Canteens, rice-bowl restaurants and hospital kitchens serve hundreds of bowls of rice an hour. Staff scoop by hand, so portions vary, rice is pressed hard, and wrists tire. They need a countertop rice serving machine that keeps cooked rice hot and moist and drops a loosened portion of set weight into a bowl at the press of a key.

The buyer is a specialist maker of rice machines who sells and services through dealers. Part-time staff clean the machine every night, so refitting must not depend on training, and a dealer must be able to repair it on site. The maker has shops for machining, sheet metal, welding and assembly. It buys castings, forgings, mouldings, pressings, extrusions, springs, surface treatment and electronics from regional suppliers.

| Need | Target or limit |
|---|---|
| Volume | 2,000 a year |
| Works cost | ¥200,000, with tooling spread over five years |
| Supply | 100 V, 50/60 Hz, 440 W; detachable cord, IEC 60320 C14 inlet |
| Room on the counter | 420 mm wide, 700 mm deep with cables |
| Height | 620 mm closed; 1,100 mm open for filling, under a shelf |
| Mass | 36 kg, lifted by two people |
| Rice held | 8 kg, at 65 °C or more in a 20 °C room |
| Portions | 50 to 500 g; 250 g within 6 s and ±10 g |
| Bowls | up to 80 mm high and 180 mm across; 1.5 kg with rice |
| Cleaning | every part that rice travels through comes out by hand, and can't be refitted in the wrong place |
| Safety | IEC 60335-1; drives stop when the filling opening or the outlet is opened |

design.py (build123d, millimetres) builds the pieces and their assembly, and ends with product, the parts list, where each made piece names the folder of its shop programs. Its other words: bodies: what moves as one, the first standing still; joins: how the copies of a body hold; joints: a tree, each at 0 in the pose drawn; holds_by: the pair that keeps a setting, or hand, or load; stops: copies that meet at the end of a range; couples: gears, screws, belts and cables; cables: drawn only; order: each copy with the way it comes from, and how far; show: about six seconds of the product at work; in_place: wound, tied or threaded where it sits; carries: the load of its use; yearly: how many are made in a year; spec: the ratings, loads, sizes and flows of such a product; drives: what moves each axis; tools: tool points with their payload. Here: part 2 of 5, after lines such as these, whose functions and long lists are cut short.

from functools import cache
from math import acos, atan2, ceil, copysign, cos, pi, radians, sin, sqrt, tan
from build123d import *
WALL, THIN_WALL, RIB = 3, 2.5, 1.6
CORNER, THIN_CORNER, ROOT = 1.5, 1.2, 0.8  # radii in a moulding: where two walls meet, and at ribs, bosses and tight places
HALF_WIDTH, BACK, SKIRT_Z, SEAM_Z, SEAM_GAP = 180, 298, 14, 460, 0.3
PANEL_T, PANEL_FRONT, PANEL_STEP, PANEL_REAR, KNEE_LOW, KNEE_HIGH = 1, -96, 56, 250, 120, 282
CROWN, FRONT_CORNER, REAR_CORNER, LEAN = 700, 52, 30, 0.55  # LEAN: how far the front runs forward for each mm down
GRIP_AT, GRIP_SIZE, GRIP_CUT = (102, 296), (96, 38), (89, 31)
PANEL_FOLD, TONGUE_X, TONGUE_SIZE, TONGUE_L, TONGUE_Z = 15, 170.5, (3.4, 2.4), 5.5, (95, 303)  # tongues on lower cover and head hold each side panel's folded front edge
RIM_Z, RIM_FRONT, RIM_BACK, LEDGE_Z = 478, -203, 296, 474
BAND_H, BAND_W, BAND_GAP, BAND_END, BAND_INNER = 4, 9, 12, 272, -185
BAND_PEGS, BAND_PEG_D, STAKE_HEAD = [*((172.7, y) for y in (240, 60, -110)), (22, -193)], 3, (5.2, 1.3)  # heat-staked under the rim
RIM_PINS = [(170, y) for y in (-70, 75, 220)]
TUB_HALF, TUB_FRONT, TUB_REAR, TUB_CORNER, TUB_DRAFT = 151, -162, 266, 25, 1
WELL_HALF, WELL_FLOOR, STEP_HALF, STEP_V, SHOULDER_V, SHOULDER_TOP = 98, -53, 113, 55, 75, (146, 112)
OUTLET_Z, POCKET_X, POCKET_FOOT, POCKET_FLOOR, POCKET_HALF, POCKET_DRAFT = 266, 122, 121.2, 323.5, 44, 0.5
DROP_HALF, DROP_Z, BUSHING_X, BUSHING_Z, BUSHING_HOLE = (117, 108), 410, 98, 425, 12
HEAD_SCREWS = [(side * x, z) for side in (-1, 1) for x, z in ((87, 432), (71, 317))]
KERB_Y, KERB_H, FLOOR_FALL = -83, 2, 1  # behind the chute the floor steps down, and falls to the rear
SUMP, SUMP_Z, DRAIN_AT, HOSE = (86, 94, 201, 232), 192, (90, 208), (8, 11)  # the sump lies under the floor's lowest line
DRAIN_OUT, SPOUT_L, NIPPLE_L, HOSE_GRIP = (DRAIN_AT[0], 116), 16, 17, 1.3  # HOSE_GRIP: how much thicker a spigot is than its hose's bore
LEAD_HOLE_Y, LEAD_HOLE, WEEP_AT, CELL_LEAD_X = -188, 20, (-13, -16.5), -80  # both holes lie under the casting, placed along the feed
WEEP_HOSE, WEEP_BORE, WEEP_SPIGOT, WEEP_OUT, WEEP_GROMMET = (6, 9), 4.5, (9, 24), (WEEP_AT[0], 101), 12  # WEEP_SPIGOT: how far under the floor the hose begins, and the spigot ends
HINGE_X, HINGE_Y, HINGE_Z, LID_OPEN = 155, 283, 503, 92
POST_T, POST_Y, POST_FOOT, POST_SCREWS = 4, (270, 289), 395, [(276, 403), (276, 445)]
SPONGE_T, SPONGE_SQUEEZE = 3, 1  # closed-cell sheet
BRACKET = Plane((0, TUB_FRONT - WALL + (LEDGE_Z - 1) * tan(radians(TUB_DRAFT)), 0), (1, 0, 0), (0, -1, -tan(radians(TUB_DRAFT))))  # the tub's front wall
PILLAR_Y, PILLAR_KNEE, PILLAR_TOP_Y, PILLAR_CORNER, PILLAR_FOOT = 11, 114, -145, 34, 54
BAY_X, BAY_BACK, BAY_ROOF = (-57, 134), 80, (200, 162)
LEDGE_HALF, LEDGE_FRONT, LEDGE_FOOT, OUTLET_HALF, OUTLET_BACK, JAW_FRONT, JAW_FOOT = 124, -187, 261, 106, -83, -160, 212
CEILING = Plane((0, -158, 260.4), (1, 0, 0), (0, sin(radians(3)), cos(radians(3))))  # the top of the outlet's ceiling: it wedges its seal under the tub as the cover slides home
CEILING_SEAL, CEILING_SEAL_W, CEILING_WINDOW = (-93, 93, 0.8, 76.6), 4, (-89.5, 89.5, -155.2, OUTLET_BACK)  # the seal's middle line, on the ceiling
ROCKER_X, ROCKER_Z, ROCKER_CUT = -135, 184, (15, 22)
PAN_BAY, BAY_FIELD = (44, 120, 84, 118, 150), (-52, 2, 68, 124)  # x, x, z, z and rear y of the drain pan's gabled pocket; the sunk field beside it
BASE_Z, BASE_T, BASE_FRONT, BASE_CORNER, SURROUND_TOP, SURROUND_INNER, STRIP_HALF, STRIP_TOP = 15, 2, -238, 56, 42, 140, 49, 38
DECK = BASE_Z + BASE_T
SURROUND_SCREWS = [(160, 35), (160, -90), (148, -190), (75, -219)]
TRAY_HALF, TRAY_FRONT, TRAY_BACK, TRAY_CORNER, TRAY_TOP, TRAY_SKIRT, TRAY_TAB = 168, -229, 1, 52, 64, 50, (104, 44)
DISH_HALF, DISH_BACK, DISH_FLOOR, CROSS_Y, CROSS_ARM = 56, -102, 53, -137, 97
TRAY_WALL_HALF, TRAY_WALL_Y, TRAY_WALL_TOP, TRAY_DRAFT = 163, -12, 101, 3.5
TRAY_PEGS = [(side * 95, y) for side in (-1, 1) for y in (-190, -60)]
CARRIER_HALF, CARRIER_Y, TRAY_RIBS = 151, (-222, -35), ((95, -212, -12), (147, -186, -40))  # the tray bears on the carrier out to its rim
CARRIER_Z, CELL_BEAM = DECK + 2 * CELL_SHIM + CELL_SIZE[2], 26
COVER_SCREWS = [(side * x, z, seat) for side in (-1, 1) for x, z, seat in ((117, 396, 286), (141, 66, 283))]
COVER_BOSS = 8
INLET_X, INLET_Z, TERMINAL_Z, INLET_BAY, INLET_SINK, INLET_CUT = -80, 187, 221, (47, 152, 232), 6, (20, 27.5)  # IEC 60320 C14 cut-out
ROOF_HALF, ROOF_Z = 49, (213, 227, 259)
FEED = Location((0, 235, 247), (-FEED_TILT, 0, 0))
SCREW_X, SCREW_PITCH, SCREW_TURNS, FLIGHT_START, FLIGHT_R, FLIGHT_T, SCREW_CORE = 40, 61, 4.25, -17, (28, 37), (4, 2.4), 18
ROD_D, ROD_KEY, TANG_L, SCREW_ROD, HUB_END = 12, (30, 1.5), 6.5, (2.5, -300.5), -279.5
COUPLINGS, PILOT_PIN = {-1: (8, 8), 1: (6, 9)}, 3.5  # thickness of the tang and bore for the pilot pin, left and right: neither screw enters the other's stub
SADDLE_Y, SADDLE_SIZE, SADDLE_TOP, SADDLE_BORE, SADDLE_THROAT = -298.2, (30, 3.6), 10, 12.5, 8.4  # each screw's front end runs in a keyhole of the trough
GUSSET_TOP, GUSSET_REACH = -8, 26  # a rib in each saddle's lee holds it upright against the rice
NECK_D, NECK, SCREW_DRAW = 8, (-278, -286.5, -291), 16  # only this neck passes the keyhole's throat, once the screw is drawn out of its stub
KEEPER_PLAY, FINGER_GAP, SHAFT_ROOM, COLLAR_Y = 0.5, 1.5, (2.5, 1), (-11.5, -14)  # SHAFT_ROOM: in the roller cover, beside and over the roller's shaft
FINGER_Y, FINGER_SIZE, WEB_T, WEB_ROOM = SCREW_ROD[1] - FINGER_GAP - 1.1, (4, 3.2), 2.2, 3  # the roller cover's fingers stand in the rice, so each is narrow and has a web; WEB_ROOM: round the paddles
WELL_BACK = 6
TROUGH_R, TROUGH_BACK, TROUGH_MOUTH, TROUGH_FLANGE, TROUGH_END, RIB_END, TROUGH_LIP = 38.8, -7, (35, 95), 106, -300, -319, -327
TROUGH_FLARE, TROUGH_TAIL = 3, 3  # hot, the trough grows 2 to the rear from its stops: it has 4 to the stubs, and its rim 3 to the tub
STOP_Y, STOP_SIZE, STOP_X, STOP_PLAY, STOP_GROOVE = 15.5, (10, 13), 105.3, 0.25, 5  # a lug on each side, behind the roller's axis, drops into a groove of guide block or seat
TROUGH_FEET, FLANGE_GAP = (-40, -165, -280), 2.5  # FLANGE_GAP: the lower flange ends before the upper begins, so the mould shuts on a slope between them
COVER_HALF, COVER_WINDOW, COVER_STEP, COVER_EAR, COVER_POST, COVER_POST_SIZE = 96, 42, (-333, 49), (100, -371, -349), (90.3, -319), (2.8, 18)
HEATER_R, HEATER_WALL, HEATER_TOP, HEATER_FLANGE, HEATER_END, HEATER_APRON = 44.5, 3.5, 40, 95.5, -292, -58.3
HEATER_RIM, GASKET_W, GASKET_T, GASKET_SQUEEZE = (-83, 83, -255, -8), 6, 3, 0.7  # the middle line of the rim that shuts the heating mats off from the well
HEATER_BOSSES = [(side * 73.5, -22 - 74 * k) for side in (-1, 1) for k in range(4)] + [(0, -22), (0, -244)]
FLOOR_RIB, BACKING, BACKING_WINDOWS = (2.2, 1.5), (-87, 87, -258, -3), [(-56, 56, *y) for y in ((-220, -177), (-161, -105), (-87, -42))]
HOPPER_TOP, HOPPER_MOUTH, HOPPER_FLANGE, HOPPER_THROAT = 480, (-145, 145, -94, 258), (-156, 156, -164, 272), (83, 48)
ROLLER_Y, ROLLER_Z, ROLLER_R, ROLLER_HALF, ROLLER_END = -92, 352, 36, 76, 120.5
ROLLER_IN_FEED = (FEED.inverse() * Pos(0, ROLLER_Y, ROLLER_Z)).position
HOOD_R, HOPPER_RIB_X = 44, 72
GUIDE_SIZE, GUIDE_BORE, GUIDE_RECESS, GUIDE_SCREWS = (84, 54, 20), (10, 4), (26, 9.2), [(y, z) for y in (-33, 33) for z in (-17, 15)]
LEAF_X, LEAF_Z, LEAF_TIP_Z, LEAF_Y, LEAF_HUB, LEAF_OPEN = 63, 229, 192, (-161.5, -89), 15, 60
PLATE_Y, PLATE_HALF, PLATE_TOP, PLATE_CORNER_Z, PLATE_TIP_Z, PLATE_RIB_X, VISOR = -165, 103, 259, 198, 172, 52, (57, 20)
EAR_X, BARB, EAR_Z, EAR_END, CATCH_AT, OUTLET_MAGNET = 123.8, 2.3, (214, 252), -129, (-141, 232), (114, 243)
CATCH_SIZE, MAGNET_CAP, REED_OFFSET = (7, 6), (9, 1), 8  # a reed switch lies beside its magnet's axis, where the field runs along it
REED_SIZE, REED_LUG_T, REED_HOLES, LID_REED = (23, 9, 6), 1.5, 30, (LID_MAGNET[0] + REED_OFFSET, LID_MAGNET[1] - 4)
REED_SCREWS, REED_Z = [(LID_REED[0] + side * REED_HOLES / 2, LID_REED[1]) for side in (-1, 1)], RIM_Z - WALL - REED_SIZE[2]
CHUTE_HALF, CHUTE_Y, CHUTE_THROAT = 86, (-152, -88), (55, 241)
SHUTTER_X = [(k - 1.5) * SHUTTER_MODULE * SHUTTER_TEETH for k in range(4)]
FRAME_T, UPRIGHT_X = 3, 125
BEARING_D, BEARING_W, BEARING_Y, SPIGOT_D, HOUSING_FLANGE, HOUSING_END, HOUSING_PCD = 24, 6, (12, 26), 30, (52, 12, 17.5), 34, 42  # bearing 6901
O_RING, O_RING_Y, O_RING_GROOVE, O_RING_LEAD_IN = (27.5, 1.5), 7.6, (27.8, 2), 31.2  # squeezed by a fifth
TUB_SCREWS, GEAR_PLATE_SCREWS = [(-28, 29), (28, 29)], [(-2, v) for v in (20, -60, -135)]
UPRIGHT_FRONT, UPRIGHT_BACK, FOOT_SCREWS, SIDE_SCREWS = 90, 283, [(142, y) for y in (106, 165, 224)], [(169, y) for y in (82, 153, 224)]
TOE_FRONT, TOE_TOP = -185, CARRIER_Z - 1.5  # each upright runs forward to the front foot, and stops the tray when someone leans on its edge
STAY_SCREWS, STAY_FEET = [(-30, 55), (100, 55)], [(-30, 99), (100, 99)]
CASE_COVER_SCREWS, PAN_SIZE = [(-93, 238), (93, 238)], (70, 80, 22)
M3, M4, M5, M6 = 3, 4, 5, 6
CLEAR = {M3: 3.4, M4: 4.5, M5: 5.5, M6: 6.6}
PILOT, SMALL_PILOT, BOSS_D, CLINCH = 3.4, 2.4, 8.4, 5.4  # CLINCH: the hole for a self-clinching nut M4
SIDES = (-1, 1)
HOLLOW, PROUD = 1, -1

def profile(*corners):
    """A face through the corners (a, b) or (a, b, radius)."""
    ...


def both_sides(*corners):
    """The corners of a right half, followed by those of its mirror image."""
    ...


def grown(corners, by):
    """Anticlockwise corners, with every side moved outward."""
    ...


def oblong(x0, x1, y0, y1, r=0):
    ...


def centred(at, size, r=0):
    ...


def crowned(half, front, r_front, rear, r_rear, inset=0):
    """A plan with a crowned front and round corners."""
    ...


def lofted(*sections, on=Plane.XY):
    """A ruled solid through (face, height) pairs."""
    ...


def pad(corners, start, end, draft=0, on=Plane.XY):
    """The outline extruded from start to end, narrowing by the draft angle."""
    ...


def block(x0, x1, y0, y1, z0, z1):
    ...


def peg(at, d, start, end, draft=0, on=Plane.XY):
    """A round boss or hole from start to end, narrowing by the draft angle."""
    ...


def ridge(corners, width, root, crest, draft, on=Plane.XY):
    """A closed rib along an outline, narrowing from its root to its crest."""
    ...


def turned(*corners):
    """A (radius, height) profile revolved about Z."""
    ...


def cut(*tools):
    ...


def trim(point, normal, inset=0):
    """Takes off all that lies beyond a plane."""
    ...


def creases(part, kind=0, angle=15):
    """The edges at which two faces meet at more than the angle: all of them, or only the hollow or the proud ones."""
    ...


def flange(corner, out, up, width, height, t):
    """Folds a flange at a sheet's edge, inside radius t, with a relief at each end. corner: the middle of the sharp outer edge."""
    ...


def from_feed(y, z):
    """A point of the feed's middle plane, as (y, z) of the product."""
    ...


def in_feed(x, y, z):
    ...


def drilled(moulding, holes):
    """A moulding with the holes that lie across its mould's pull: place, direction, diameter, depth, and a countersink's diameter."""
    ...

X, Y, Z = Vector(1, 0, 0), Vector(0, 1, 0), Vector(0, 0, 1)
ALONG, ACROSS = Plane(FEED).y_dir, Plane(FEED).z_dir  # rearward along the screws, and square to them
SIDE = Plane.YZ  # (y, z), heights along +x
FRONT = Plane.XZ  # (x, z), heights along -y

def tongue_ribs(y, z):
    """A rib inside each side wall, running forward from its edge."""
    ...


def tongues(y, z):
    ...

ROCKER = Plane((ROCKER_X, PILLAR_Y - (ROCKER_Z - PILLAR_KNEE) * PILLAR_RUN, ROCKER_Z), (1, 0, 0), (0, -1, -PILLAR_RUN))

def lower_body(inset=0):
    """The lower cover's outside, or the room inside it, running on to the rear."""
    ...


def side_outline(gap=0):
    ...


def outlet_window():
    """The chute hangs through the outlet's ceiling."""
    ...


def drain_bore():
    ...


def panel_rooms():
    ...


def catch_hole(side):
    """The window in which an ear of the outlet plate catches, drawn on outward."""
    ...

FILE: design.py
def make_lower_cover():
    with BuildPart() as cover:
        add(lower_body())
        fillet([e for e in creases(cover.part, HOLLOW, 50) if e.center().Y > OUTLET_BACK + 10 or (abs(e.center().Y - OUTLET_BACK) < 0.1 and e.center().Z > JAW_FOOT + 10)], CORNER)  # bay, pockets and the outlet's back
        with BuildPart(mode=Mode.SUBTRACT) as room:
            add(lower_body(WALL))
            corners = creases(room.part, PROUD, 50)
            round_bay = [e for e in corners if -30 < e.center().Y < PAN_BAY[4] and e.center().Z > DECK and abs(e.center().X) < SURROUND_INNER]
            fillet(round_bay + [e for e in corners if e.center().Y < LEDGE_FRONT + 4 and e.center().Z < KNEE_HIGH + 3], CORNER)
            fillet([e for e in creases(room.part, PROUD, 50) if abs(e.center().Z - JAW_FOOT - WALL) < 1 and abs(e.center().X) < OUTLET_HALF + 2 * WALL], THIN_CORNER)
        cut(outlet_window(), *(catch_hole(side) for side in SIDES))
        cut(*panel_rooms(), block(-200, 200, PAN_BAY[4] + 8, 360, 0, 320))
        cut(*(block(side * (SURROUND_INNER - 0.5), side * 200, -20, 100, 0, PILLAR_FOOT + SEAM_GAP) for side in SIDES))
        trim((0, 0, DECK + 0.2), (0, 0, -1))
        cut(pad(centred((0, 0), ROCKER_CUT), 1, -8, on=ROCKER), pad(centred((CELL_LEAD_X, DECK), (8, 14), 3), 0, -20, on=FRONT))
        cut(*(pad(centred((side * (UPRIGHT_X + FRAME_T / 2), DECK), (FRAME_T + 2, 2 * (TOE_TOP + 2 - DECK))), 0, -BAY_BACK - 5, on=FRONT) for side in SIDES))
        cut(*(peg((side * LEAF_X, LEAF_Z), 16, 70, 90, on=FRONT) for side in SIDES), peg((SHUTTER_X[2], LEAF_Z), 16, 70, 90, on=FRONT))
        cut(*(peg(at, CLEAR[M4], 70, 90, on=FRONT) for at in CASE_COVER_SCREWS), *(peg(at, CLEAR[M4], -70, -90, on=FRONT) for at in STAY_SCREWS))
        cut(pad(oblong(*BAY_FIELD, 4), 0.1 - BAY_BACK, -BAY_BACK - 0.8, 10, on=FRONT))
        add(peg(DRAIN_OUT, 10.5, -PAN_BAY[4] - 1, SPOUT_L - PAN_BAY[4], 0.5, on=FRONT))  # the spout over the drain pan
        add(peg(DRAIN_OUT, HOSE[0] + HOSE_GRIP, 1 - PAN_BAY[4] - WALL, -PAN_BAY[4] - WALL - NIPPLE_L, 0.5, on=FRONT))  # the hose's nipple
        cut(drain_bore())
        add([rib & lower_body(WALL / 2) for rib in tongue_ribs(PANEL_STEP, TONGUE_Z[0])])
        corners = creases(cover.part, HOLLOW, 20)
        at_ribs = [e for e in corners if abs(e.center().Z - TONGUE_Z[0]) < WALL and abs(e.center().X) > SURROUND_INNER]
        fillet(at_ribs + [e for e in corners if abs(e.center().Y - JAW_FRONT - WALL) < 0.1 or e.center().Y > PAN_BAY[4] - 0.1], ROOT)  # also in the jaws, and at spout and nipple
        add(tongues(PANEL_STEP, TONGUE_Z[0]))
    return cover.part


def make_outlet_seal():  # it keeps the steam over the bowl out of the works
    with BuildPart() as seal:
        with BuildSketch():
            add(profile(*grown(oblong(*CEILING_SEAL, 6), CEILING_SEAL_W / 2)))
            add(profile(*grown(oblong(*CEILING_SEAL, 6), -CEILING_SEAL_W / 2)), mode=Mode.SUBTRACT)
        extrude(amount=SPONGE_T, dir=(0, 0, 1))
    return seal.part


def rear_body(inset=0):
    """The rear cover's outside, or the room inside it."""
    with BuildPart() as body:
        add(pad(grown([(-HALF_WIDTH - 0.2, PANEL_REAR - 10), (HALF_WIDTH + 0.2, PANEL_REAR - 10), (HALF_WIDTH - 0.8, BACK, REAR_CORNER), (-HALF_WIDTH + 0.8, BACK, REAR_CORNER)], -inset), 0, SEAM_Z + 10))
        cut(pad(grown(oblong(INLET_X - INLET_BAY[0] / 2, INLET_X + INLET_BAY[0] / 2, *INLET_BAY[1:], 4), inset), -BACK - 1, -BACK + INLET_SINK + inset, 10, on=FRONT))
        cut(*(peg((x, z), 12 + 1.5 * inset, -BACK - 1, -seat - COVER_BOSS + inset, 2, on=FRONT) for x, z, seat in COVER_SCREWS))
    return body.part


def make_rear_cover():
    low, eaves, ridge = ROOF_Z
    roof = [(ROOF_HALF, low), (ROOF_HALF - 0.5, eaves), (0, ridge), (0.5 - ROOF_HALF, eaves), (-ROOF_HALF, low), (2.4 - ROOF_HALF, low), (2.9 - ROOF_HALF, eaves - 1.3), (0, ridge - 2.9), (ROOF_HALF - 2.9, eaves - 1.3), (ROOF_HALF - 2.4, low)]
    with BuildPart() as cover:
        add(rear_body())
        cut(rear_body(WALL))
        add(block(-200, 200, PANEL_REAR + SEAM_GAP, 320, SKIRT_Z - 2, SEAM_Z - SEAM_GAP), mode=Mode.INTERSECT)
        add(pad([(x + INLET_X, z) for x, z in roof], -BACK + 1, -BACK - 11, 1, on=FRONT))  # drip roof over the inlet
        add([peg((x, z), 9.5, -seat - 6, -seat, 1, on=FRONT) for x, z, seat in COVER_SCREWS])
        add([pad(centred((0, z), (290, RIB)), -BACK + WALL - 0.5, -BACK + 8, 1, on=FRONT) for z in (30, 110, 325)])
        cut(pad([(-DROP_HALF[1], DROP_Z, 3), (DROP_HALF[1], DROP_Z, 3), (DROP_HALF[0], SEAM_Z + 1), (-DROP_HALF[0], SEAM_Z + 1)], -280, -310, on=FRONT))
        cut(pad([(BACK, DROP_Z - 10), (BACK, DROP_Z + 3), (BACK - 2, DROP_Z + 3)], 2 - DROP_HALF[1], DROP_HALF[1] - 2, on=SIDE))  # the bevel under the tub's panel
        cut(*(peg((x, z), CLEAR[M4], -270, -310, on=FRONT) for x, z, _ in COVER_SCREWS))
        cut(pad(centred((INLET_X, INLET_Z), INLET_CUT, 1), -280, -310, on=FRONT), peg((INLET_X, TERMINAL_Z), CLEAR[M4], -280, -310, on=FRONT))
    return cover.part


def side_panel(side):
    t, x = PANEL_T, side * HALF_WIDTH
    with BuildPart() as panel:
        add(pad(side_outline(), x, x - side * t, on=SIDE))
        cut(block(x + side, x - side * 2, -110, 260, SEAM_Z - SEAM_GAP, 470))
        flange((x, (PANEL_STEP + PANEL_REAR) / 2, SKIRT_Z), (0, 0, -1), (-side, 0, 0), PANEL_REAR - PANEL_STEP - 16, 20, t)
        flange((x, PANEL_REAR, 237), (0, 1, 0), (-side, 0, 0), 425, 12, t)
        flange((x, 75, SEAM_Z - SEAM_GAP), (0, 0, 1), (-side, 0, 0), 326, 16, t)
        for a, b in (((PANEL_FRONT, SEAM_Z), (PANEL_FRONT, KNEE_HIGH)), ((PANEL_FRONT, KNEE_HIGH), (PANEL_STEP, KNEE_LOW)), ((PANEL_STEP, KNEE_LOW), (PANEL_STEP, SKIRT_Z))):
            start, end = Vector(x, *a), Vector(x, *b)
            flange((start + end) / 2, (end - start).normalized().cross(X), (-side, 0, 0), round((end - start).length) - 22, PANEL_FOLD, t)
        cut(*(pad(centred((side * TONGUE_X, z + 3.5), (TONGUE_SIZE[0] + 0.4, 11), 0.5), 1 - y, -y - 2, on=FRONT) for y, z in zip((PANEL_STEP, PANEL_FRONT), TONGUE_Z)))
        if side < 0:  # room for the roller's pulley
            cut(pad(centred((PANEL_FOLD - HALF_WIDTH, ROLLER_Z), (14, 60), 3), 1 - PANEL_FRONT, -PANEL_FRONT - 2, on=FRONT))
        cut(pad(centred(GRIP_AT, GRIP_CUT, 2), x + side, x - side * 2, on=SIDE))
        cut(*(peg((side * a, b), CLEAR[M4], SKIRT_Z - 1, SKIRT_Z + 2) for a, b in SIDE_SCREWS))
        cut(*(pad(centred((side * a, b - 4), (5, 13), 2.5), SEAM_Z - 3, SEAM_Z + 1) for a, b in RIM_PINS))
    return panel.part


def make_left_panel():
    return side_panel(-1)


def make_right_panel():
    return side_panel(1)


# ---------------------------------------------------------------- base surround and tray

@cache
def surround_body(inset=0):
    """The right surround's outside, or the room inside it."""
    foot = SKIRT_Z - inset
    plan = lambda z: (crowned(HALF_WIDTH, BASE_FRONT, BASE_CORNER, PANEL_STEP + 30, 0, inset + (z - SKIRT_Z) * 0.02), z)
    tower = lambda flare, z: (profile(*grown([(100, PILLAR_Y - flare), (HALF_WIDTH - 0.8, PILLAR_Y - flare, PILLAR_CORNER), (HALF_WIDTH - 0.8, 80), (100, 80)], -inset - (z - 45) * 0.01)), z)
    with BuildPart() as body:
        add(lofted(plan(foot), plan(SURROUND_TOP - inset)))
        fillet([e for e in body.edges().group_by(Axis.Z)[-1] if e.center().Y < PANEL_STEP + 20], 10 - inset)
        add(lofted(tower(16, 28), tower(3, SURROUND_TOP + 1), tower(0, 47), tower(0, PILLAR_FOOT - inset)))
        cut(pad(grown(oblong(-SURROUND_INNER, SURROUND_INNER, -204, 120, 30), inset), foot - 1, 60, -1))
        cut(pad(grown(oblong(0, 110, -260, -190), inset * 0.8), SURROUND_TOP - 4 - inset, 50, -15))  # room for the tray's tab
        trim((STRIP_HALF + 0.5, 0, SKIRT_Z), (-1, 0, 0.02), inset)
        trim((0, PANEL_STEP - SEAM_GAP, SKIRT_Z), (0, 1, 0.012), inset)
    return body.part


def surround_foot():
    """The room for the base plate."""
    return lofted(*((crowned(HALF_WIDTH, BASE_FRONT, BASE_CORNER, 100, 0, THIN_WALL + 0.2), z) for z in (0, DECK)))


def make_right_surround():
    with BuildPart() as surround:
        add(surround_body())
        with BuildPart(mode=Mode.SUBTRACT) as room:
            add(surround_body(THIN_WALL))
            fillet([e for e in creases(room.part, PROUD, 40) if e.bounding_box().max.Z > SKIRT_Z], THIN_CORNER)
        with BuildPart(mode=Mode.ADD):
            add([peg(at, BOSS_D, DECK, 60, -0.5) for at in SURROUND_SCREWS])
            add(surround_body(1), mode=Mode.INTERSECT)
        cut(*(peg(at, PILOT + 0.1, DECK, top - THIN_WALL, 0.5) for at, top in zip(SURROUND_SCREWS, (PILLAR_FOOT, SURROUND_TOP, SURROUND_TOP, SURROUND_TOP - 4))))
        cut(surround_foot())
    return surround.part


def make_left_surround():
    with BuildPart() as surround:
        add(make_right_surround())
        mirror(about=SIDE, mode=Mode.REPLACE)
    return surround.part


@cache
def tray_body(inset=0):
    """The tray's outside, or the room under it."""
    foot = TRAY_TAB[1] - inset
    plan = crowned(TRAY_HALF, TRAY_FRONT, TRAY_CORNER, TRAY_BACK + 3 + 4 * inset, -1, inset + (foot - TRAY_SKIRT) * tan(radians(TRAY_DRAFT)))
    with BuildPart() as body:
        extrude(Pos(0, 0, foot) * plan, amount=TRAY_TOP - inset - foot, dir=(0, 0, 1))
        draft([f for f in body.faces() if abs(f.normal_at().Z) < 0.1], Plane.XY.offset(foot), TRAY_DRAFT)
        edge = [e for e in body.edges().group_by(Axis.Z)[-1] if e.center().Y < -20]
        chamfer(edge, 3 - 0.6 * inset) if inset else fillet(edge, 5)
        add(pad(grown([(-TRAY_WALL_HALF, TRAY_WALL_Y, 5), (TRAY_WALL_HALF, TRAY_WALL_Y, 5), (TRAY_WALL_HALF, 20), (-TRAY_WALL_HALF, 20)], -inset), TRAY_TOP - 4, TRAY_WALL_TOP - inset, 2))
        with BuildPart(mode=Mode.SUBTRACT) as dish:
            add(pad(grown(oblong(-DISH_HALF + 4, DISH_HALF - 4, -260, DISH_BACK - 4, 12), inset * 0.7), DISH_FLOOR - inset, TRAY_TOP + 1, -20))
            fillet(dish.edges().group_by(Axis.Z)[0], 2 + inset)
    return body.part


def below_skirt():
    """What is taken off the tray's lower edge, beside and behind its tab."""
    beside = lambda side: [(side * (TRAY_TAB[0] - 2), 30), (side * 200, 30), (side * 200, TRAY_SKIRT), (side * (TRAY_TAB[0] + 1), TRAY_SKIRT, 2)]
    return [*(pad(beside(side), -30, 260, on=FRONT) for side in SIDES), block(-200, 200, -200, 30, 30, TRAY_SKIRT)]

def make_tray():
    seat = CARRIER_Z + BASE_T
    with BuildPart() as tray:
        add(tray_body())
        fillet([e for e in creases(tray.part) if e.center().Z > TRAY_WALL_TOP - 0.1 and e.center().Y < 15], 2)
        fillet([e for e in creases(tray.part) if abs(e.center().X) < DISH_HALF + 2 and e.center().Y < DISH_BACK + 2 and e.bounding_box().max.Z > DISH_FLOOR - 1], 1.5)
        fillet([e for e in creases(tray.part) if abs(e.center().Z - TRAY_TOP) < 0.1 and abs(e.center().Y - TRAY_WALL_Y) < 1], 3)
        cut(tray_body(THIN_WALL))
        cut(*below_skirt())
        add([pad(centred((x, -4), (RIB, 11)), TRAY_WALL_TOP - 1.5, TRAY_TOP - 2, 0.5) for x in (-97, 0, 97)])
        add([pad(centred((side * 112, y), (108, RIB)), TRAY_TOP - 1, TRAY_SKIRT + 2, 0.5) & tray_body(1) for side in SIDES for y in (-160, -95)])
        add([pad(centred((side * x, (front + rear) / 2), (RIB, rear - front)), TRAY_TOP - 1, seat, 0.5) for side in SIDES for x, front, rear in TRAY_RIBS])
        add(pad(centred((0, CARRIER_Y[0] + 16), (RIB, 32)), DISH_FLOOR - 1, seat, 0.5))
        add([peg(at, 7, TRAY_TOP - 1, CARRIER_Z - 1, 1) for at in TRAY_PEGS])
        cut(*(peg(at, 3.4, CARRIER_Z - 2, TRAY_TOP - THIN_WALL, 0.5) for at in TRAY_PEGS))
        trim((0, TRAY_BACK, TRAY_SKIRT), (0, 1, 0.01))
        marks = [(-CROSS_ARM, -DISH_HALF - 3, 0, 0, TRAY_TOP), (DISH_HALF + 3, CROSS_ARM, 0, 0, TRAY_TOP), (0, 0, DISH_BACK + 3 - CROSS_Y, CROSS_ARM - 2, TRAY_TOP), (-47, 47, 0, 0, DISH_FLOOR), (0, 0, -86, 27, DISH_FLOOR)]
        add([pad(oblong(x0 - 1.2, x1 + 1.2, CROSS_Y + y0 - 1.2, CROSS_Y + y1 + 1.2), z - 0.1, z + 0.5, 35) for x0, x1, y0, y1, z in marks])  # the cross that centres the bowl
        add(peg((0, CROSS_Y), 13, DISH_FLOOR - 0.1, DISH_FLOOR + 0.6, 35))
        cut(peg((0, CROSS_Y), 9.5, DISH_FLOOR + 0.7, DISH_FLOOR, 35))
        add(peg((0, CROSS_Y), 3, DISH_FLOOR - 0.1, DISH_FLOOR + 0.6, 35))
    return tray.part


# ---------------------------------------------------------------- tub and rim

def sump(by=0):
    with BuildPart() as room:
        add(pad(grown(oblong(*SUMP, 2), by), SUMP_Z - by, SUMP_Z + 18, -1))
        trim(in_feed(0, WELL_BACK, 0), ALONG, -by)
        fillet(room.edges().group_by(Axis.Z)[0], ROOT + by)
    return room.part


@cache
def tub_room(by=0):
    """The room in the tub; grown by the wall, the tub's outside."""
    (out_x, out_v), well = SHOULDER_TOP, WELL_HALF - 2.5
    across = both_sides((well, WELL_FLOOR, 8), (WELL_HALF, STEP_V, 4.5), (STEP_HALF - 0.5, STEP_V, 2), (STEP_HALF, SHOULDER_V, 5), (2 * out_x - STEP_HALF, 2 * out_v - SHOULDER_V), (2 * out_x - STEP_HALF, 400))
    walls = pad(grown(oblong(-TUB_HALF, TUB_HALF, TUB_FRONT, TUB_REAR, TUB_CORNER), by), LEDGE_Z + (1 if not by else -1), 150, TUB_DRAFT)

    def round_inside(edges):
        if not by:
            fillet(edges, CORNER)

    with BuildPart() as room:
        add(FEED * pad(grown(across, by), -WELL_BACK - by, 520, on=FRONT))
        add(walls, mode=Mode.INTERSECT)
        round_inside([e for e in creases(room.part, PROUD, 35) if e.bounding_box().min.Z < LEDGE_Z - 2])
        with BuildPart(mode=Mode.ADD) as outlet:
            add(pad(grown(oblong(-well + 2, well - 2, TUB_FRONT - 20, -30), by), OUTLET_Z - by, 340, -1))
            add(walls, mode=Mode.INTERSECT)
            round_inside(outlet.edges())
        with BuildPart(mode=Mode.ADD) as step:
            add(pad(grown(oblong(-well + 2.5, well - 2.5, KERB_Y, -10), by), OUTLET_Z - 5 - by, OUTLET_Z + 4, -1))
            trim((0, KERB_Y, OUTLET_Z - KERB_H), (0, -tan(radians(FLOOR_FALL)), -1), -by)
            round_inside(step.edges())
        add(sump(by))
        for side in SIDES:
            with BuildPart(mode=Mode.PRIVATE) as handle:  # room for the trough's handles
                add(lofted(*((profile(*grown(oblong(*sorted((side * 100, side * x)), front, -135, 4), by)), v) for x, front, v in ((134, -280, STEP_V - min(by, THIN_WALL)), (135.5, -303, 130)))))
                round_inside(handle.edges().group_by(Axis.Z)[0])
            add(FEED * handle.part)
        with BuildPart(mode=Mode.ADD) as pocket:
            add(pad(grown(oblong(-POCKET_FOOT, POCKET_FOOT, ROLLER_Y - POCKET_HALF, ROLLER_Y + POCKET_HALF, 2), by), POCKET_FLOOR - by, 470, -POCKET_DRAFT))
            fillet(pocket.edges().group_by(Axis.Z)[0], CORNER + by)
    return room.part


@cache
def rim_body(inset=0):
    """The rim's outside, or the room under it."""
    plan = lambda z: (crowned(HALF_WIDTH, RIM_FRONT - (RIM_Z - z) * (LEAN + 0.05) + inset * 0.17, FRONT_CORNER, RIM_BACK, REAR_CORNER, inset + (z - SEAM_Z) * 0.018), z)
    with BuildPart() as rim:
        add(lofted(plan(SEAM_Z - inset), plan(RIM_Z - inset)))
        cut(pad(grown(oblong(*HOPPER_FLANGE, 30), 2 + inset), LEDGE_Z - inset, RIM_Z + 1, -3))
    return rim.part


RIM_DROP = both_sides((DROP_HALF[1] - 0.5, DROP_Z + 0.5, 3), (DROP_HALF[0] - 0.5, SEAM_Z))


WEEP = in_feed(*WEEP_AT, WELL_FLOOR)


def floor_ribs():
    """Two ribs make the floor gasket's groove, and a collar keeps a leak from the leads' hole. Their flanks lean more than the floor."""
    (wide, high), root, lean = FLOOR_RIB, WELL_FLOOR - 1, 20
    width, collar = wide + 2 * tan(radians(lean)), LEAD_HOLE + 1
    with BuildPart() as ribs:
        add([FEED * ridge(grown(oblong(*HEATER_RIM, 6), side * (GASKET_W / 2 + 0.3 + wide / 2)), width, root, WELL_FLOOR + high, lean) for side in SIDES])
        add(FEED * (peg((0, LEAD_HOLE_Y), collar + 8, root, WELL_FLOOR + 3, lean) - peg((0, LEAD_HOLE_Y), collar, root, WELL_FLOOR + 3, -lean)))
        cut(sump())
    return ribs.part


def tub_moulding():
    with BuildPart() as tub:
        add(rim_body())
        cut(rim_body(WALL))
        add(tub_room(WALL))
        fillet([e for e in creases(tub.part, HOLLOW, 50) if e.center().Z > LEDGE_Z - WALL - 0.1], CORNER)
        fillet([e for e in creases(tub.part, HOLLOW, 20) if POCKET_FLOOR - 2 * WALL < e.center().Z < SEAM_Z], THIN_CORNER)  # round the pockets for roller and handles
        with BuildPart(mode=Mode.ADD):
            add(pad(RIM_DROP, -RIM_BACK + WALL, -RIM_BACK, on=FRONT))
            trim((0, RIM_BACK, SEAM_Z), (0, 1, -0.01))
            trim((0, RIM_BACK - WALL, SEAM_Z), (0, -1, -0.01))
        add(pad(oblong(-BAND_GAP / 2 + 0.3, BAND_GAP / 2 - 0.3, RIM_FRONT + 0.5, BAND_INNER), RIM_Z - 1, RIM_Z + 1.4, 5))
        add([pad(centred((side * (UPRIGHT_X - 1), ROLLER_Y + y), (2, 9)), POCKET_FLOOR, 405) for side in SIDES for y in {y for y, _ in GUIDE_SCREWS}])  # these bear on the uprights
        add([peg((side * x, y), 4.6, RIM_Z - 1, SEAM_Z - 5, 0.8) for side in SIDES for x, y in RIM_PINS])  # these hold the side panels' tops
        add(peg(DRAIN_AT, HOSE[0] + HOSE_GRIP, SUMP_Z - 2, SUMP_Z - 17, 1))
        add(peg((WEEP.X, WEEP.Y), WEEP_HOSE[0] + HOSE_GRIP, WEEP.Z - 2, WEEP.Z - WEEP_SPIGOT[1], 0.5))
        with BuildPart(mode=Mode.ADD):  # this rib bears on the outlet's seal
            add(ridge(oblong(*CEILING_SEAL[:2], *(CEILING.from_local_coords((0, y)).Y for y in CEILING_SEAL[2:]), 6), CEILING_SEAL_W, OUTLET_Z - WALL + 0.5, OUTLET_Z - 8.5, 10))
            trim(CEILING.origin, -CEILING.z_dir, SPONGE_T - SPONGE_SQUEEZE)
        add([peg(at, 6, RIM_Z - WALL + 0.5, REED_Z + REED_LUG_T, 1) for at in REED_SCREWS])
        cut(tub_room(), *(peg(at, SMALL_PILOT + 0.1, REED_Z + REED_LUG_T, RIM_Z - 1.7, 0.5) for at in REED_SCREWS))
        cut(pad(oblong(-CHUTE_HALF - 3, CHUTE_HALF + 3, CHUTE_Y[0] - 3, CHUTE_Y[1] + 3, 7), OUTLET_Z - 5, OUTLET_Z + 1))
        add(floor_ribs())
        cut(peg(DRAIN_AT, 6, SUMP_Z - 18, SUMP_Z + 1, -0.5), peg((WEEP.X, WEEP.Y), WEEP_BORE + 0.4, WEEP.Z - WEEP_SPIGOT[1], WEEP.Z + 1, 0.5))
        cut(*(pad(grown(oblong(side * HINGE_X - POST_T / 2, side * HINGE_X + POST_T / 2, *POST_Y), 0.4), LEDGE_Z - 5, RIM_Z + 1) for side in SIDES))
        cut(*(peg((side * x, y), BAND_PEG_D + 0.25, RIM_Z + 0.1, RIM_Z - WALL - 0.1, 0.5) for side in SIDES for x, y in BAND_PEGS))
    return tub.part


POCKET_LEAN = tan(radians(POCKET_DRAFT))
TUB_HOLES = ([(in_feed(side * SCREW_X, WELL_BACK + WALL, 0), -ALONG, SPIGOT_D + 0.2, 14, O_RING_LEAD_IN) for side in SIDES]
             + [(in_feed(x, WELL_BACK + WALL + 0.5, z), -ALONG, CLEAR[M4], 6) for x, z in TUB_SCREWS]
             + [(in_feed(*at, WELL_FLOOR - WALL - 0.5), ACROSS, CLEAR[M4], 6) for at in HEATER_BOSSES]
             + [((-POCKET_FOOT - WALL - (ROLLER_Z - POCKET_FLOOR + WALL) * POCKET_LEAN, ROLLER_Y, ROLLER_Z), X, SPIGOT_D + 0.2, 14, O_RING_LEAD_IN)]
             + [((side * (UPRIGHT_X + 0.5), ROLLER_Y + y, ROLLER_Z + z), -side * X, CLEAR[M5], 6) for side in SIDES for y, z in GUIDE_SCREWS]
             + [(BRACKET.from_local_coords((*at, 0.5)), -BRACKET.z_dir, CLEAR[M4], 6) for at in HEAD_SCREWS]
             + [((side * BUSHING_X, RIM_BACK + 0.5, BUSHING_Z), -Y, BUSHING_HOLE, 8) for side in SIDES]
             + [(in_feed(0, LEAD_HOLE_Y, WELL_FLOOR - WALL - 0.5), ACROSS, LEAD_HOLE, 14)])


def make_tub():
    return drilled(tub_moulding(), TUB_HOLES)


def rim_band(side, staked=True):
    """As moulded, its pegs are longer by what makes their heads."""
    (head_d, head_h), under = STAKE_HEAD, RIM_Z - WALL
    plan = lambda z: (crowned(HALF_WIDTH - 0.3, RIM_FRONT, FRONT_CORNER, 330, 0, (z - RIM_Z) * 0.05), z)
    with BuildPart() as band:
        add(lofted(plan(RIM_Z), plan(RIM_Z + BAND_H)))
        fillet([e for e in band.edges().group_by(Axis.Z)[-1] if e.center().Y < 320], 3)
        cut(pad(oblong(-HALF_WIDTH + BAND_W, HALF_WIDTH - BAND_W, BAND_INNER, 400, 46), RIM_Z - 0.1, RIM_Z + BAND_H + 0.1, -8))
        trim((BAND_GAP / 2, 0, RIM_Z), (-1, 0, 0.1))
        trim((0, BAND_END, RIM_Z), (0, 1, 1))
        add([peg(at, BAND_PEG_D, RIM_Z, under - (0 if staked else head_h * (head_d / BAND_PEG_D) ** 2), 0.5) for at in BAND_PEGS])
        if staked:
            add([peg(at, head_d, under, under - head_h, 5) for at in BAND_PEGS])
        if side < 0:
            mirror(about=SIDE, mode=Mode.REPLACE)
    return band.part


def make_left_band():
    return rim_band(-1)


def make_right_band():
    return rim_band(1)


# ---------------------------------------------------------------- outlet plate

def outlet_outline(by=0):
    return grown([(0, PLATE_TIP_Z, 3), (PLATE_HALF, PLATE_CORNER_Z + 2, 10), (PLATE_HALF, PLATE_TOP, 3), (-PLATE_HALF, PLATE_TOP, 3), (-PLATE_HALF, PLATE_CORNER_Z + 2, 10)], by)


def catch_window(side):
    """The way of the steel that forms a barb's catch."""
    section = lambda inner, outer, high: profile(*oblong(*sorted((side * (EAR_X - BARB - inner), side * (EAR_X + outer))), CATCH_AT[1] - high / 2, CATCH_AT[1] + high / 2))
    return lofted((section(1.3, 0.7, 6.6), 1 - PLATE_Y), (section(0.1, 0.5, 4.2), 2.2 - CATCH_AT[0]), on=FRONT)


def make_outlet_plate():
    face, back, (low, high) = -PLATE_Y, -PLATE_Y - THIN_WALL, EAR_Z
    with BuildPart() as plate:
        add(pad(outlet_outline(), back, face + VISOR[1], 1, on=FRONT))
        cut(pad(outlet_outline(-2.2), face, face + VISOR[1], -1, on=FRONT), pad(oblong(-110, 110, 160, PLATE_TOP - 4), face + 7, face + VISOR[1], on=FRONT))
        for side in SIDES:
            trim((side * (PLATE_HALF - 4), -face - 7, 0), (side * (VISOR[1] - 7), VISOR[0] + 4 - PLATE_HALF, 0))
        for side in SIDES:
            x = side * PLATE_RIB_X
            add(pad([(-face + 1, PLATE_TOP - 1), (-face - 6.5, PLATE_TOP - 1), (-face - 11, 225), (-face - 6.5, 186.5), (-face + 1, 186.5)], x - 2, x + 2, on=SIDE)
                & pad(centred((x, 220), (2.2, 90)), face - 1, face + 12, 1, on=FRONT))
            add(pad(oblong(*sorted((side * (PLATE_HALF - 1), side * (EAR_X + THIN_WALL))), low, high), back, face, 1, on=FRONT))
            with BuildPart(mode=Mode.ADD):
                add(pad([(-face, low), (EAR_END, low + 1, 8), (EAR_END + 4, high - 1, 14), (-face, high)], side * (EAR_X - 1), side * (EAR_X + 4), on=SIDE))
                trim((side * EAR_X, -back, 0), (-side, 0.01, 0))
                trim((side * (EAR_X + 3.2), -back, 0), (side, 0.01, 0))
            add(pad(centred((side * 115, low + 6), (8, 2.4)), back, -JAW_FRONT, 2, on=FRONT))  # these bear on the lower cover
            y, z = CATCH_AT[0] - 0.7, CATCH_AT[1]
            cut(catch_window(side))
            add(pad([(side * (EAR_X + 1), y - 2.5), (side * (EAR_X - BARB), y - 2.5), (side * (EAR_X - BARB), y - 1.8), (side * (EAR_X - 0.2), y + 2.5), (side * (EAR_X + 1), y + 2.5)], z - 2, z + 2))  # barb
            add(peg((side * LEAF_X, LEAF_Z), 17, back, face + 2, 3, on=FRONT))
            add(pad(centred((side * (LEAF_X + 6), LEAF_Z + 2), (26, 32), 2), back, face + 0.8, 10, on=FRONT))
            cut(peg((side * LEAF_X, LEAF_Z), 10.5, back - 1, face + 3, on=FRONT), peg((side * LEAF_X, LEAF_Z), 13.5, back, back + 2, 45, on=FRONT))
        cap_d, cap_t = MAGNET_CAP
        add([peg(OUTLET_MAGNET, cap_d + 1, face - 1, face + 1.8, 10, on=FRONT), peg(OUTLET_MAGNET, cap_d + 3.5, back, back - cap_t, 5, on=FRONT)])
        cut(peg(OUTLET_MAGNET, 6.15, back, back + 3.1, on=FRONT), peg(OUTLET_MAGNET, cap_d + 0.1, back, back - cap_t, on=FRONT))
    return plate.part


def make_magnet_cap():  # it seals the magnet in, for washing
    with BuildPart() as cap:
        Cylinder(MAGNET_CAP[0] / 2, MAGNET_CAP[1], align=(Align.CENTER, Align.CENTER, Align.MIN))
    return cap.part


# ---------------------------------------------------------------- hopper, trough and what lies in them

def rear_wedge(by):
    """The ridge on the hopper's rear wall, which keeps the rice from arching."""
    with BuildPart() as wedge:
        add(block(-130, 130, 215, 275, 290, 440))
        for side in SIDES:
            trim((0, 233, 399), (side * 0.2, -1, 0.06), by)
            trim((0, 233, 399), (side * 0.3, -0.7, 0.72), by)
    return wedge.part


@cache
def hopper_room(by=0):
    """The room in the hopper; grown by the wall, its outside."""
    half, low = HOPPER_THROAT
    ring = lambda v: (profile((-(x := half + (v - low) * 0.78 + 1.27 * by), f := -272 - (v - low) * 1.64 - 1.92 * by, 4 + by), (x, f, 4 + by),
                              (x, b := -24 + (v - low) * 0.156 + by, r := 4 + (v - low) * 0.45 + by), (-x, b, r)), v)
    with BuildPart() as room:
        add(pad(grown(oblong(*HOPPER_MOUTH, 32), by), HOPPER_TOP + (-1 if by else 0), 270, 2))
        add(FEED * lofted(ring(low - (0 if by else 2)), ring(270)), mode=Mode.INTERSECT)
        cut(rear_wedge(by))
    return room.part


def grip_pocket(by):
    with BuildPart() as pocket:
        add(pad(grown(oblong(-39, 39, -154, -118, 9), by), HOPPER_TOP + (-1 if by else 0), HOPPER_TOP - 24 - by, 4))
        fillet(pocket.edges().group_by(Axis.Z)[0], 5 + by)
        cut(pad(grown([(-12, 440), (12, 440), (9.5, HOPPER_TOP - 4, 8.5), (-9.5, HOPPER_TOP - 4, 8.5)], -by), 100, 170, on=FRONT))
    return pocket.part


def make_hopper():
    with BuildPart() as hopper:
        add(pad(oblong(*HOPPER_FLANGE, 30), LEDGE_Z, HOPPER_TOP, 3))
        fillet(hopper.edges().group_by(Axis.Z)[-1], 2.5)
        cut(pad(grown(oblong(*HOPPER_FLANGE, 30), -THIN_WALL), LEDGE_Z, HOPPER_TOP - THIN_WALL, 3))
        add([hopper_room(THIN_WALL), grip_pocket(THIN_WALL)])
        with BuildPart(mode=Mode.ADD):  # two ribs reach down to the roller cover, and hold it while the lid is shut
            add([pad(centred((side * HOPPER_RIB_X, -105), (RIB + 1.5, 130)), HOPPER_TOP - 1, ROLLER_Z + 35, 0.5) for side in SIDES])
            add(pad([(-159, HOPPER_TOP), (-158.5, HOPPER_TOP - 10), (ROLLER_Y - 16, ROLLER_Z + 38), (ROLLER_Y + 16, ROLLER_Z + 38), (-56, 405), (-56, HOPPER_TOP)], -100, 100, on=SIDE), mode=Mode.INTERSECT)
            cut(peg(from_feed(ROLLER_IN_FEED.Y, ROLLER_IN_FEED.Z - 1), 2 * (HOOD_R + KEEPER_PLAY), -100, 100, on=SIDE))
        cut(hopper_room(), grip_pocket(0))
        fillet([e for wire in hopper.faces().sort_by(Axis.Z)[-1].inner_wires() for e in wire.edges()], 2)
        with BuildPart(mode=Mode.ADD):  # the two fins, by which it is lifted
            add([pad([(side * 150, 452), (side * 120, 420, 3), (side * 104, 360), (side * 150, 360)], -60.5, -64, on=FRONT) for side in SIDES])
            trim((0, 60.5, 360), (0, -1, 0.009))
            trim((0, 64, 360), (0, 1, 0.009))
            add(hopper_room(1), mode=Mode.INTERSECT)
    return hopper.part


def twin_trough(r, walls, start, end):
    """Two half pipes round the screws, under walls that rise through the (x, z) given."""
    with BuildPart() as twin:
        with BuildSketch(FRONT.offset(-start)):
            with Locations(*((side * SCREW_X, 0) for side in SIDES)):
                Circle(r)
            Rectangle(400, 100, align=(Align.CENTER, Align.MIN), mode=Mode.SUBTRACT)
            add(profile(*both_sides((SCREW_X + r, 0), *walls)))
        extrude(amount=start - end)
    return twin.part


def trough_body(by):
    (knee, mouth), top, nose = TROUGH_MOUTH, STEP_V + WALL, ROLLER_IN_FEED.Y - 42.5
    walls = [(80 + by, knee - 0.3 * by), (mouth + 1.2 * by, top)] + ([] if by else [(mouth + 1, top + 2)])
    back, flare = TROUGH_BACK - THIN_WALL + by, (TROUGH_FLARE - 0.01 * knee) / (top - knee)
    with BuildPart() as body:
        add(twin_trough(TROUGH_R + by, walls, 5, nose - 10))
        add(pad([(nose - 20, -60), (back - 0.6, -60), (back + 0.01 * knee, knee), (back + TROUGH_FLARE + 5 * flare, top + 5), (nose - 20, top + 5)], -120, 120, on=SIDE), mode=Mode.INTERSECT)
        trim((0, nose, 0), (0, -1, -0.02), -by)
    return body.part


def trough_outlet():
    return pad([(-430, -70), (TROUGH_LIP + 2, -70), (TROUGH_LIP - 1.1, -12), (-430, -12)], -100, 100, on=SIDE)


def saddle_throat(side):
    """A slot with a round end, open upward, whose flanks flare into a lead-in."""
    half = SADDLE_THROAT / 2
    corners = both_sides((half - 0.1, -half, half - 0.2), (half + 0.05, SADDLE_TOP - 3), (half + 2.5, SADDLE_TOP + 1))
    return pad([(x + side * SCREW_X, *rest) for x, *rest in corners], -SADDLE_Y - 3, -SADDLE_Y + 3, on=FRONT)


def shaft_notch(way, by=0, reach=105):
    """Room for the roller's shaft in the trough (-1), and in the cover (1), which keeps the shaft down without touching it."""
    y, z, (half, high) = ROLLER_IN_FEED.Y, ROLLER_IN_FEED.Z, (ROD_D / 2 + room + by for room in SHAFT_ROOM)
    corners = both_sides((half + 0.2, -1), (half, high, 5 + by)) if way > 0 else [(-9, 1), (0, -17, 5.5), (9, 1)]
    return pad([(y + a, z + b, *r) for a, b, *r in corners], -reach, reach, on=SIDE)


def trough_stop(side):
    """A lug, hollow from below."""
    (wide, high), axis = STOP_SIZE, ROLLER_IN_FEED
    plan = oblong(*sorted((side * 76, side * STOP_X)), axis.Y + STOP_Y - wide / 2, axis.Y + STOP_Y + wide / 2, 1)
    return pad(plan, axis.Z, axis.Z - high, 0.5) - pad(grown(plan, -3), axis.Z - THIN_WALL, axis.Z - high, -0.5)


def trough_moulding():
    top, axis = STEP_V + WALL, ROLLER_IN_FEED
    with BuildPart() as trough:
        add(trough_body(THIN_WALL))
        add(pad(oblong(-TROUGH_FLANGE, TROUGH_FLANGE, TROUGH_END, TROUGH_TAIL, 3), STEP_V, top))
        with BuildPart(mode=Mode.ADD):  # the lug by which its rear end is lifted
            add(pad(centred((0, TROUGH_TAIL - 1.7), (30, 2.6)), top, top + 5, 2))
            for side in SIDES:
                trim((side * 14, 0, top), (side, 0, 1.2))
        cut(pad(centred((0, TROUGH_TAIL - 4.2), (12, 1.8), 0.8), STEP_V, top))
        for side in SIDES:
            handle = [(side * 104, -142), (side * 130, -160, 6), (side * 130, -250, 6), (side * 104, -272)]
            add(pad(handle, STEP_V, top) - pad([(side * 107, -156), (side * 122, -166, 3), (side * 122, -245, 3), (side * 107, -258)], STEP_V, top))
            for y, way in ((-147, -0.63), (-267, 0.85)):  # a rib at each of the handle's roots
                add(pad(oblong(0, 26, -1.2, 1.2, 1), -0.2, 1.4, 10, on=Plane((side * 101, y, top), (side, way, 0), Z)))
        cut(block(-120, 120, -420, TROUGH_END, axis.Z, 70))
        add(pad(oblong(-COVER_HALF, COVER_HALF, axis.Y - 60, TROUGH_END - FLANGE_GAP, 3), axis.Z - THIN_WALL, axis.Z))
        add([trough_stop(side) for side in SIDES])
        with BuildPart(mode=Mode.ADD):  # feet on the heated casting
            add([pad(centred((side * SCREW_X, y), (20, 3)), -30, -HEATER_R - 1, 1) for side in SIDES for y in TROUGH_FEET])
            add(heater_body(0), mode=Mode.INTERSECT)
        cut(trough_body(0))
        add(pad([(-1.3, -6), (1.3, -6), (1, 7), (-1, 7)], -TROUGH_BACK + 1, -RIB_END, on=FRONT))  # the rib between the screws
        cut(trough_outlet(), block(-30, 30, axis.Y - 42.1, RIB_END, -20, 10), peg((axis.Y, axis.Z), 2 * ROLLER_R + 8, -30, 30, on=SIDE), shaft_notch(-1))
        add([pad(centred((side * COVER_POST[0], COVER_POST[1]), COVER_POST_SIZE), axis.Z, COVER_STEP[1] + 4, 0.5) for side in SIDES])  # fins that pass through the roller cover's slots
        for side in SIDES:  # saddles
            with BuildPart(mode=Mode.ADD):
                add(pad(centred((side * SCREW_X, SADDLE_Y - GUSSET_REACH / 2), (RIB, GUSSET_REACH)), GUSSET_TOP, -TROUGH_R - 1, -0.5))
                trim((0, SADDLE_Y - SADDLE_SIZE[1], GUSSET_TOP), (0, -TROUGH_R - GUSSET_TOP, GUSSET_REACH - SADDLE_SIZE[1]))
                add(pad(centred((side * SCREW_X, SADDLE_Y), SADDLE_SIZE), SADDLE_TOP, -TROUGH_R - 1, -0.5))
                add(trough_body(1), mode=Mode.INTERSECT)
                cut(saddle_throat(side))
    return trough.part


TROUGH_HOLES = [((side * SCREW_X, y, 0), -Y, d, 12) for side in SIDES for y, d in ((TROUGH_BACK + 1, SCREW_CORE + 2), (SADDLE_Y + 3, SADDLE_BORE))]


def make_trough():
    return drilled(trough_moulding(), TROUGH_HOLES)


def hood(inset):
    axis = ROLLER_IN_FEED
    with BuildPart() as body:
        add(peg((axis.Y, axis.Z - 1), 2 * (HOOD_R - inset), -95, 95, on=SIDE))
        for side in SIDES:
            trim((side * 88, 0, axis.Z), (side, 0, 0.03), inset)
        fillet([e for e in body.edges() if abs(e.center().X) > 50], 5 - inset)
        trim((0, 0, axis.Z - inset / 5), (0, 0, -1))
        trim((0, TROUGH_END - 5, 0), (0, 1, 0))
    return body.part


def cover_step(inset):
    """The deck behind the hood, which joins the trough's rim."""
    (front, low), foot = COVER_STEP, ROLLER_IN_FEED.Z
    with BuildPart() as step:
        add(pad(grown([(front - 0.6, foot - 9), (TROUGH_END - 0.6, foot - 9), (TROUGH_END - 1.2, STEP_V + WALL + 1), (front, low, 3)], -inset), -100, 100, on=SIDE))
        for side in SIDES:
            trim((side * COVER_HALF, 0, foot), (side, 0, 0.012), inset)
        trim((0, 0, foot - inset / 5), (0, 0, -1))
    return step.part


def cover_window():
    """The rice passes here from the screws to the roller."""
    return pad(both_sides((86.4, 10), (84.7, COVER_WINDOW, 3)), -TROUGH_END - 5, -TROUGH_END + 5, on=FRONT)

def make_roller_cover():
    axis, top, (ear, ahead, behind) = ROLLER_IN_FEED, STEP_V + WALL, COVER_EAR
    front = axis.Y - 63
    with BuildPart() as cover:
        add([hood(0), cover_step(0)])
        add(pad(both_sides((COVER_HALF, front, 2), (COVER_HALF, ahead - 2), (ear, ahead, 1), (ear, behind - 3, 2), (COVER_HALF, behind), (COVER_HALF, COVER_STEP[0])), axis.Z, axis.Z + THIN_WALL))
        add(pad(oblong(2 - COVER_HALF, COVER_HALF - 2, front, front + THIN_WALL), axis.Z, axis.Z - 6, 1))  # the lip over the trough's front edge
        with BuildPart(mode=Mode.ADD):  # a half collar over each end of the shaft
            add(shaft_notch(1, THIN_WALL))
            for side in SIDES:
                trim((side * (COVER_HALF - 3), 0, axis.Z), (side, 0, 0.03))
            trim((0, 0, axis.Z), (0, 0, -1))
        cut(hood(THIN_WALL), cover_step(THIN_WALL), cover_window(), shaft_notch(1))
        cut(*(pad(grown(centred((side * COVER_POST[0], COVER_POST[1]), COVER_POST_SIZE), 0.1), COVER_STEP[1] - 5, top + 1, -1) for side in SIDES))
        for side in SIDES:  # a finger stands before each screw's end; it goes down only if the screw is home in its stub
            add(pad(centred((side * SCREW_X, FINGER_Y), FINGER_SIZE), top - 1, -3, 0.5))
        with BuildPart(mode=Mode.ADD):  # a web from the deck keeps the rice from bending each finger into the paddles
            add([pad(oblong(side * SCREW_X - WEB_T / 2, side * SCREW_X + WEB_T / 2, COVER_POST[1], FINGER_Y), top, axis.Z, 0.5) for side in SIDES])
            add(cover_step(THIN_WALL / 2), mode=Mode.INTERSECT)
            cut(peg((axis.Y, axis.Z), 2 * (ROLLER_R + WEB_ROOM), -COVER_HALF, COVER_HALF, on=SIDE))
    return cover.part


def flight_point(turns, r, shift):
    """A point of the right-handed flight, so many turns from its start at the collar."""
    return Vector(r * cos(2 * pi * turns), -r * sin(2 * pi * turns), FLIGHT_START - SCREW_PITCH * turns + shift)


@cache
def screw_body():
    """Hub, collar and right-handed flight."""
    (small, large), (root, tip) = FLIGHT_R, FLIGHT_T
    reach = lambda turns: small + (large - small) * sin(min(turns / 3.5, 1) * pi / 2)
    corners = [lambda t: flight_point(t, SCREW_CORE / 2 - 1, root / 2), lambda t: flight_point(t, reach(t), tip / 2),
               lambda t: flight_point(t, reach(t), -tip / 2), lambda t: flight_point(t, SCREW_CORE / 2 - 1, -root / 2)]
    faces = [Face(Wire.make_polygon([c(t) for c in corners])) for t in (0, SCREW_TURNS)]
    for k in range(ceil(2 * SCREW_TURNS)):
        span = min(0.5, SCREW_TURNS - k / 2)
        rails = [Edge.make_spline([c(k / 2 + span * i / 16) for i in range(17)], parameters=list(range(17))) for c in corners]
        faces += [Face.make_surface_from_curves(a, b) for a, b in zip(rails, rails[1:] + rails[:1])]
    hub, start, (near, far) = SCREW_CORE / 2, SCREW_ROD[0] - TANG_L - 0.2, COLLAR_Y
    with BuildPart() as screw:
        add(Rot(0, 0, 40) * turned((0, start), (hub, start - 0.3), (hub, near + 0.2), (15, near), (15, far), (hub, far - 0.2), (hub, HUB_END), (0, HUB_END - 0.12)))
        add(Solid(Shell(faces)))
    return screw.part


def make_left_screw():
    with BuildPart() as screw:
        add(screw_body())
        cut(make_screw_core())
    return screw.part


def make_right_screw():
    with BuildPart() as screw:
        add(screw_body())
        mirror(about=Plane.XZ, mode=Mode.REPLACE)
        cut(make_right_core())
    return screw.part


def pilot_profile(start, bore):
    """The pin that centres a screw in its stub, and the tang's chamfered end, from the tip. Its land is so short that it swivels in the bore, and can't be bent."""
    r, tip = bore / 2 - 0.05, start + PILOT_PIN
    return [(r - 0.7, tip), (r, tip - 0.7), (r, tip - 1.9), (r - 0.3, start), (ROD_D / 2 - 0.8, start), (ROD_D / 2, start - 0.8)]


NECK_PROFILE = [(ROD_D / 2, NECK[0]), (NECK_D / 2, NECK[0]), (NECK_D / 2, NECK[1]), (ROD_D / 2, NECK[2])]


def core_rod(start, end, keys, tang, bore=0):
    """A bright rod with a tang at its start and pairs of flats that key the plastic on it; a screw's has a pilot pin and a neck too."""
    with BuildPart() as rod:
        add(turned((0, start + PILOT_PIN), *pilot_profile(start, bore), *NECK_PROFILE, (ROD_D / 2, end), (0, end)) if bore else peg((0, 0), ROD_D, start, end))
        for side in SIDES:
            cut(block(-ROD_D, ROD_D, side * tang / 2, side * ROD_D, start + PILOT_PIN + 1, start - TANG_L))
            cut(*(block(-ROD_D, ROD_D, side * (ROD_D / 2 - ROD_KEY[1]), side * ROD_D, z - ROD_KEY[0] / 2, z + ROD_KEY[0] / 2) for z in keys))
    return rod.part


ROLLER_UNIT = Plane((-POCKET_X + WELL_BACK, ROLLER_Y, ROLLER_Z), (0, 0, 1), (-1, 0, 0)).location
ROLLER_MIDDLE = -POCKET_X + WELL_BACK  # along the roller's stub
SCREW_CORE_ROD, ROLLER_CORE = (*SCREW_ROD, (-70, -210)), (SCREW_ROD[0], ROLLER_MIDDLE - ROLLER_END, (-61, -171), COUPLINGS[-1][0])


def make_screw_core():
    return core_rod(*SCREW_CORE_ROD, *COUPLINGS[-1])


def make_right_core():
    return core_rod(*SCREW_CORE_ROD, *COUPLINGS[1])


def make_roller_core():
    return core_rod(*ROLLER_CORE)


def make_roller():  # four staggered rows of paddles
    with BuildPart() as roller:
        add(Pos(0, 0, ROLLER_MIDDLE) * turned((0, -ROLLER_HALF - 0.5), (SCREW_CORE / 2, -ROLLER_HALF), (SCREW_CORE / 2, ROLLER_HALF), (0, ROLLER_HALF + 0.5)))
        for row in range(4):
            on = Plane((0, 0, ROLLER_MIDDLE), (0, 0, 1), (cos(row * pi / 2), sin(row * pi / 2), 0))
            for k in range(6 - row % 2):
                middle = (k - 2.5 + row % 2 / 2) * 26
                add(lofted((profile(*centred((middle, 0), (13, 4), 1.9)), SCREW_CORE / 2 - 1), (profile(*centred((middle, 0), (9, 2.6), 1.2)), ROLLER_R), on=on))
        cut(make_roller_core())
    return roller.part


GROOVE_FRONT, GROOVE_REAR = (STOP_Y + side * (STOP_SIZE[0] / 2 + STOP_PLAY) for side in SIDES)
GROOVE_FLOOR = -STOP_SIZE[1] - 5.5
GROOVE = [(GROOVE_FRONT, GROOVE_FLOOR, 4.5), (GROOVE_REAR, GROOVE_FLOOR, 4.5), (GROOVE_REAR, 27, 0), (GROOVE_REAR + 6, 48, 0), (-3, 48, 0), (-3, 6, 5), (GROOVE_FRONT, 2, 0)]  # open toward the slot above the lug


def groove_point(side, y, v):
    """A place along the feed and across it, from the roller's axis, on the face of a block."""
    point = ALONG * y + ACROSS * v
    return -side * point.Y, point.Z


def guide(side):
    """A block beside the roller, with a slot that leads its shaft down and centres it, and a groove for the trough's stop; on the left, a recess for the stub's head."""
    long, high, thick = GUIDE_SIZE
    with BuildPart() as part:
        with BuildSketch():
            RectangleRounded(long, high, 5)
        extrude(amount=thick)
        cut(pad(guide_slot(), -1, thick + 1))
        cut(pad([(*groove_point(side, y, v), r) for y, v, r in GROOVE], thick - STOP_GROOVE, thick + 1))
        if side < 0:
            cut(peg((0, 0), GUIDE_RECESS[0], 0, GUIDE_RECESS[1]))
        with Locations(*((y, z, thick) for y, z in GUIDE_SCREWS)):
            CounterBoreHole(CLEAR[M5] / 2, GUIDE_BORE[0] / 2, GUIDE_BORE[1])  # with room to set it on the roller's shaft
    return part.part


def guide_slot(past=1):
    """Its flanks flare out, and run on past the block's top."""
    half, top = ROD_D / 2 + 0.15, GUIDE_SIZE[1] / 2 + past
    return both_sides((half, -half, half - 0.001), (half, 10, 10), (half + (top - 10) * tan(radians(24)), top))


def make_guide_block():
    return guide(-1)


def make_roller_seat():
    return guide(1)


def heater_body(by):
    with BuildPart() as body:
        add(twin_trough(HEATER_R + by, [(88 + by, HEATER_TOP)], 10, HEATER_END - (0 if by else 5)))
        trim((0, 0.5, 0), (0, 1, -0.025), -by)
    return body.part


HEATER_NOTCH = [(-57, -17, 12), (57, -17, 12), (64, HEATER_TOP + 1), (-64, HEATER_TOP + 1)]


def heater_notch():
    return pad(HEATER_NOTCH, 3, -8, on=FRONT)
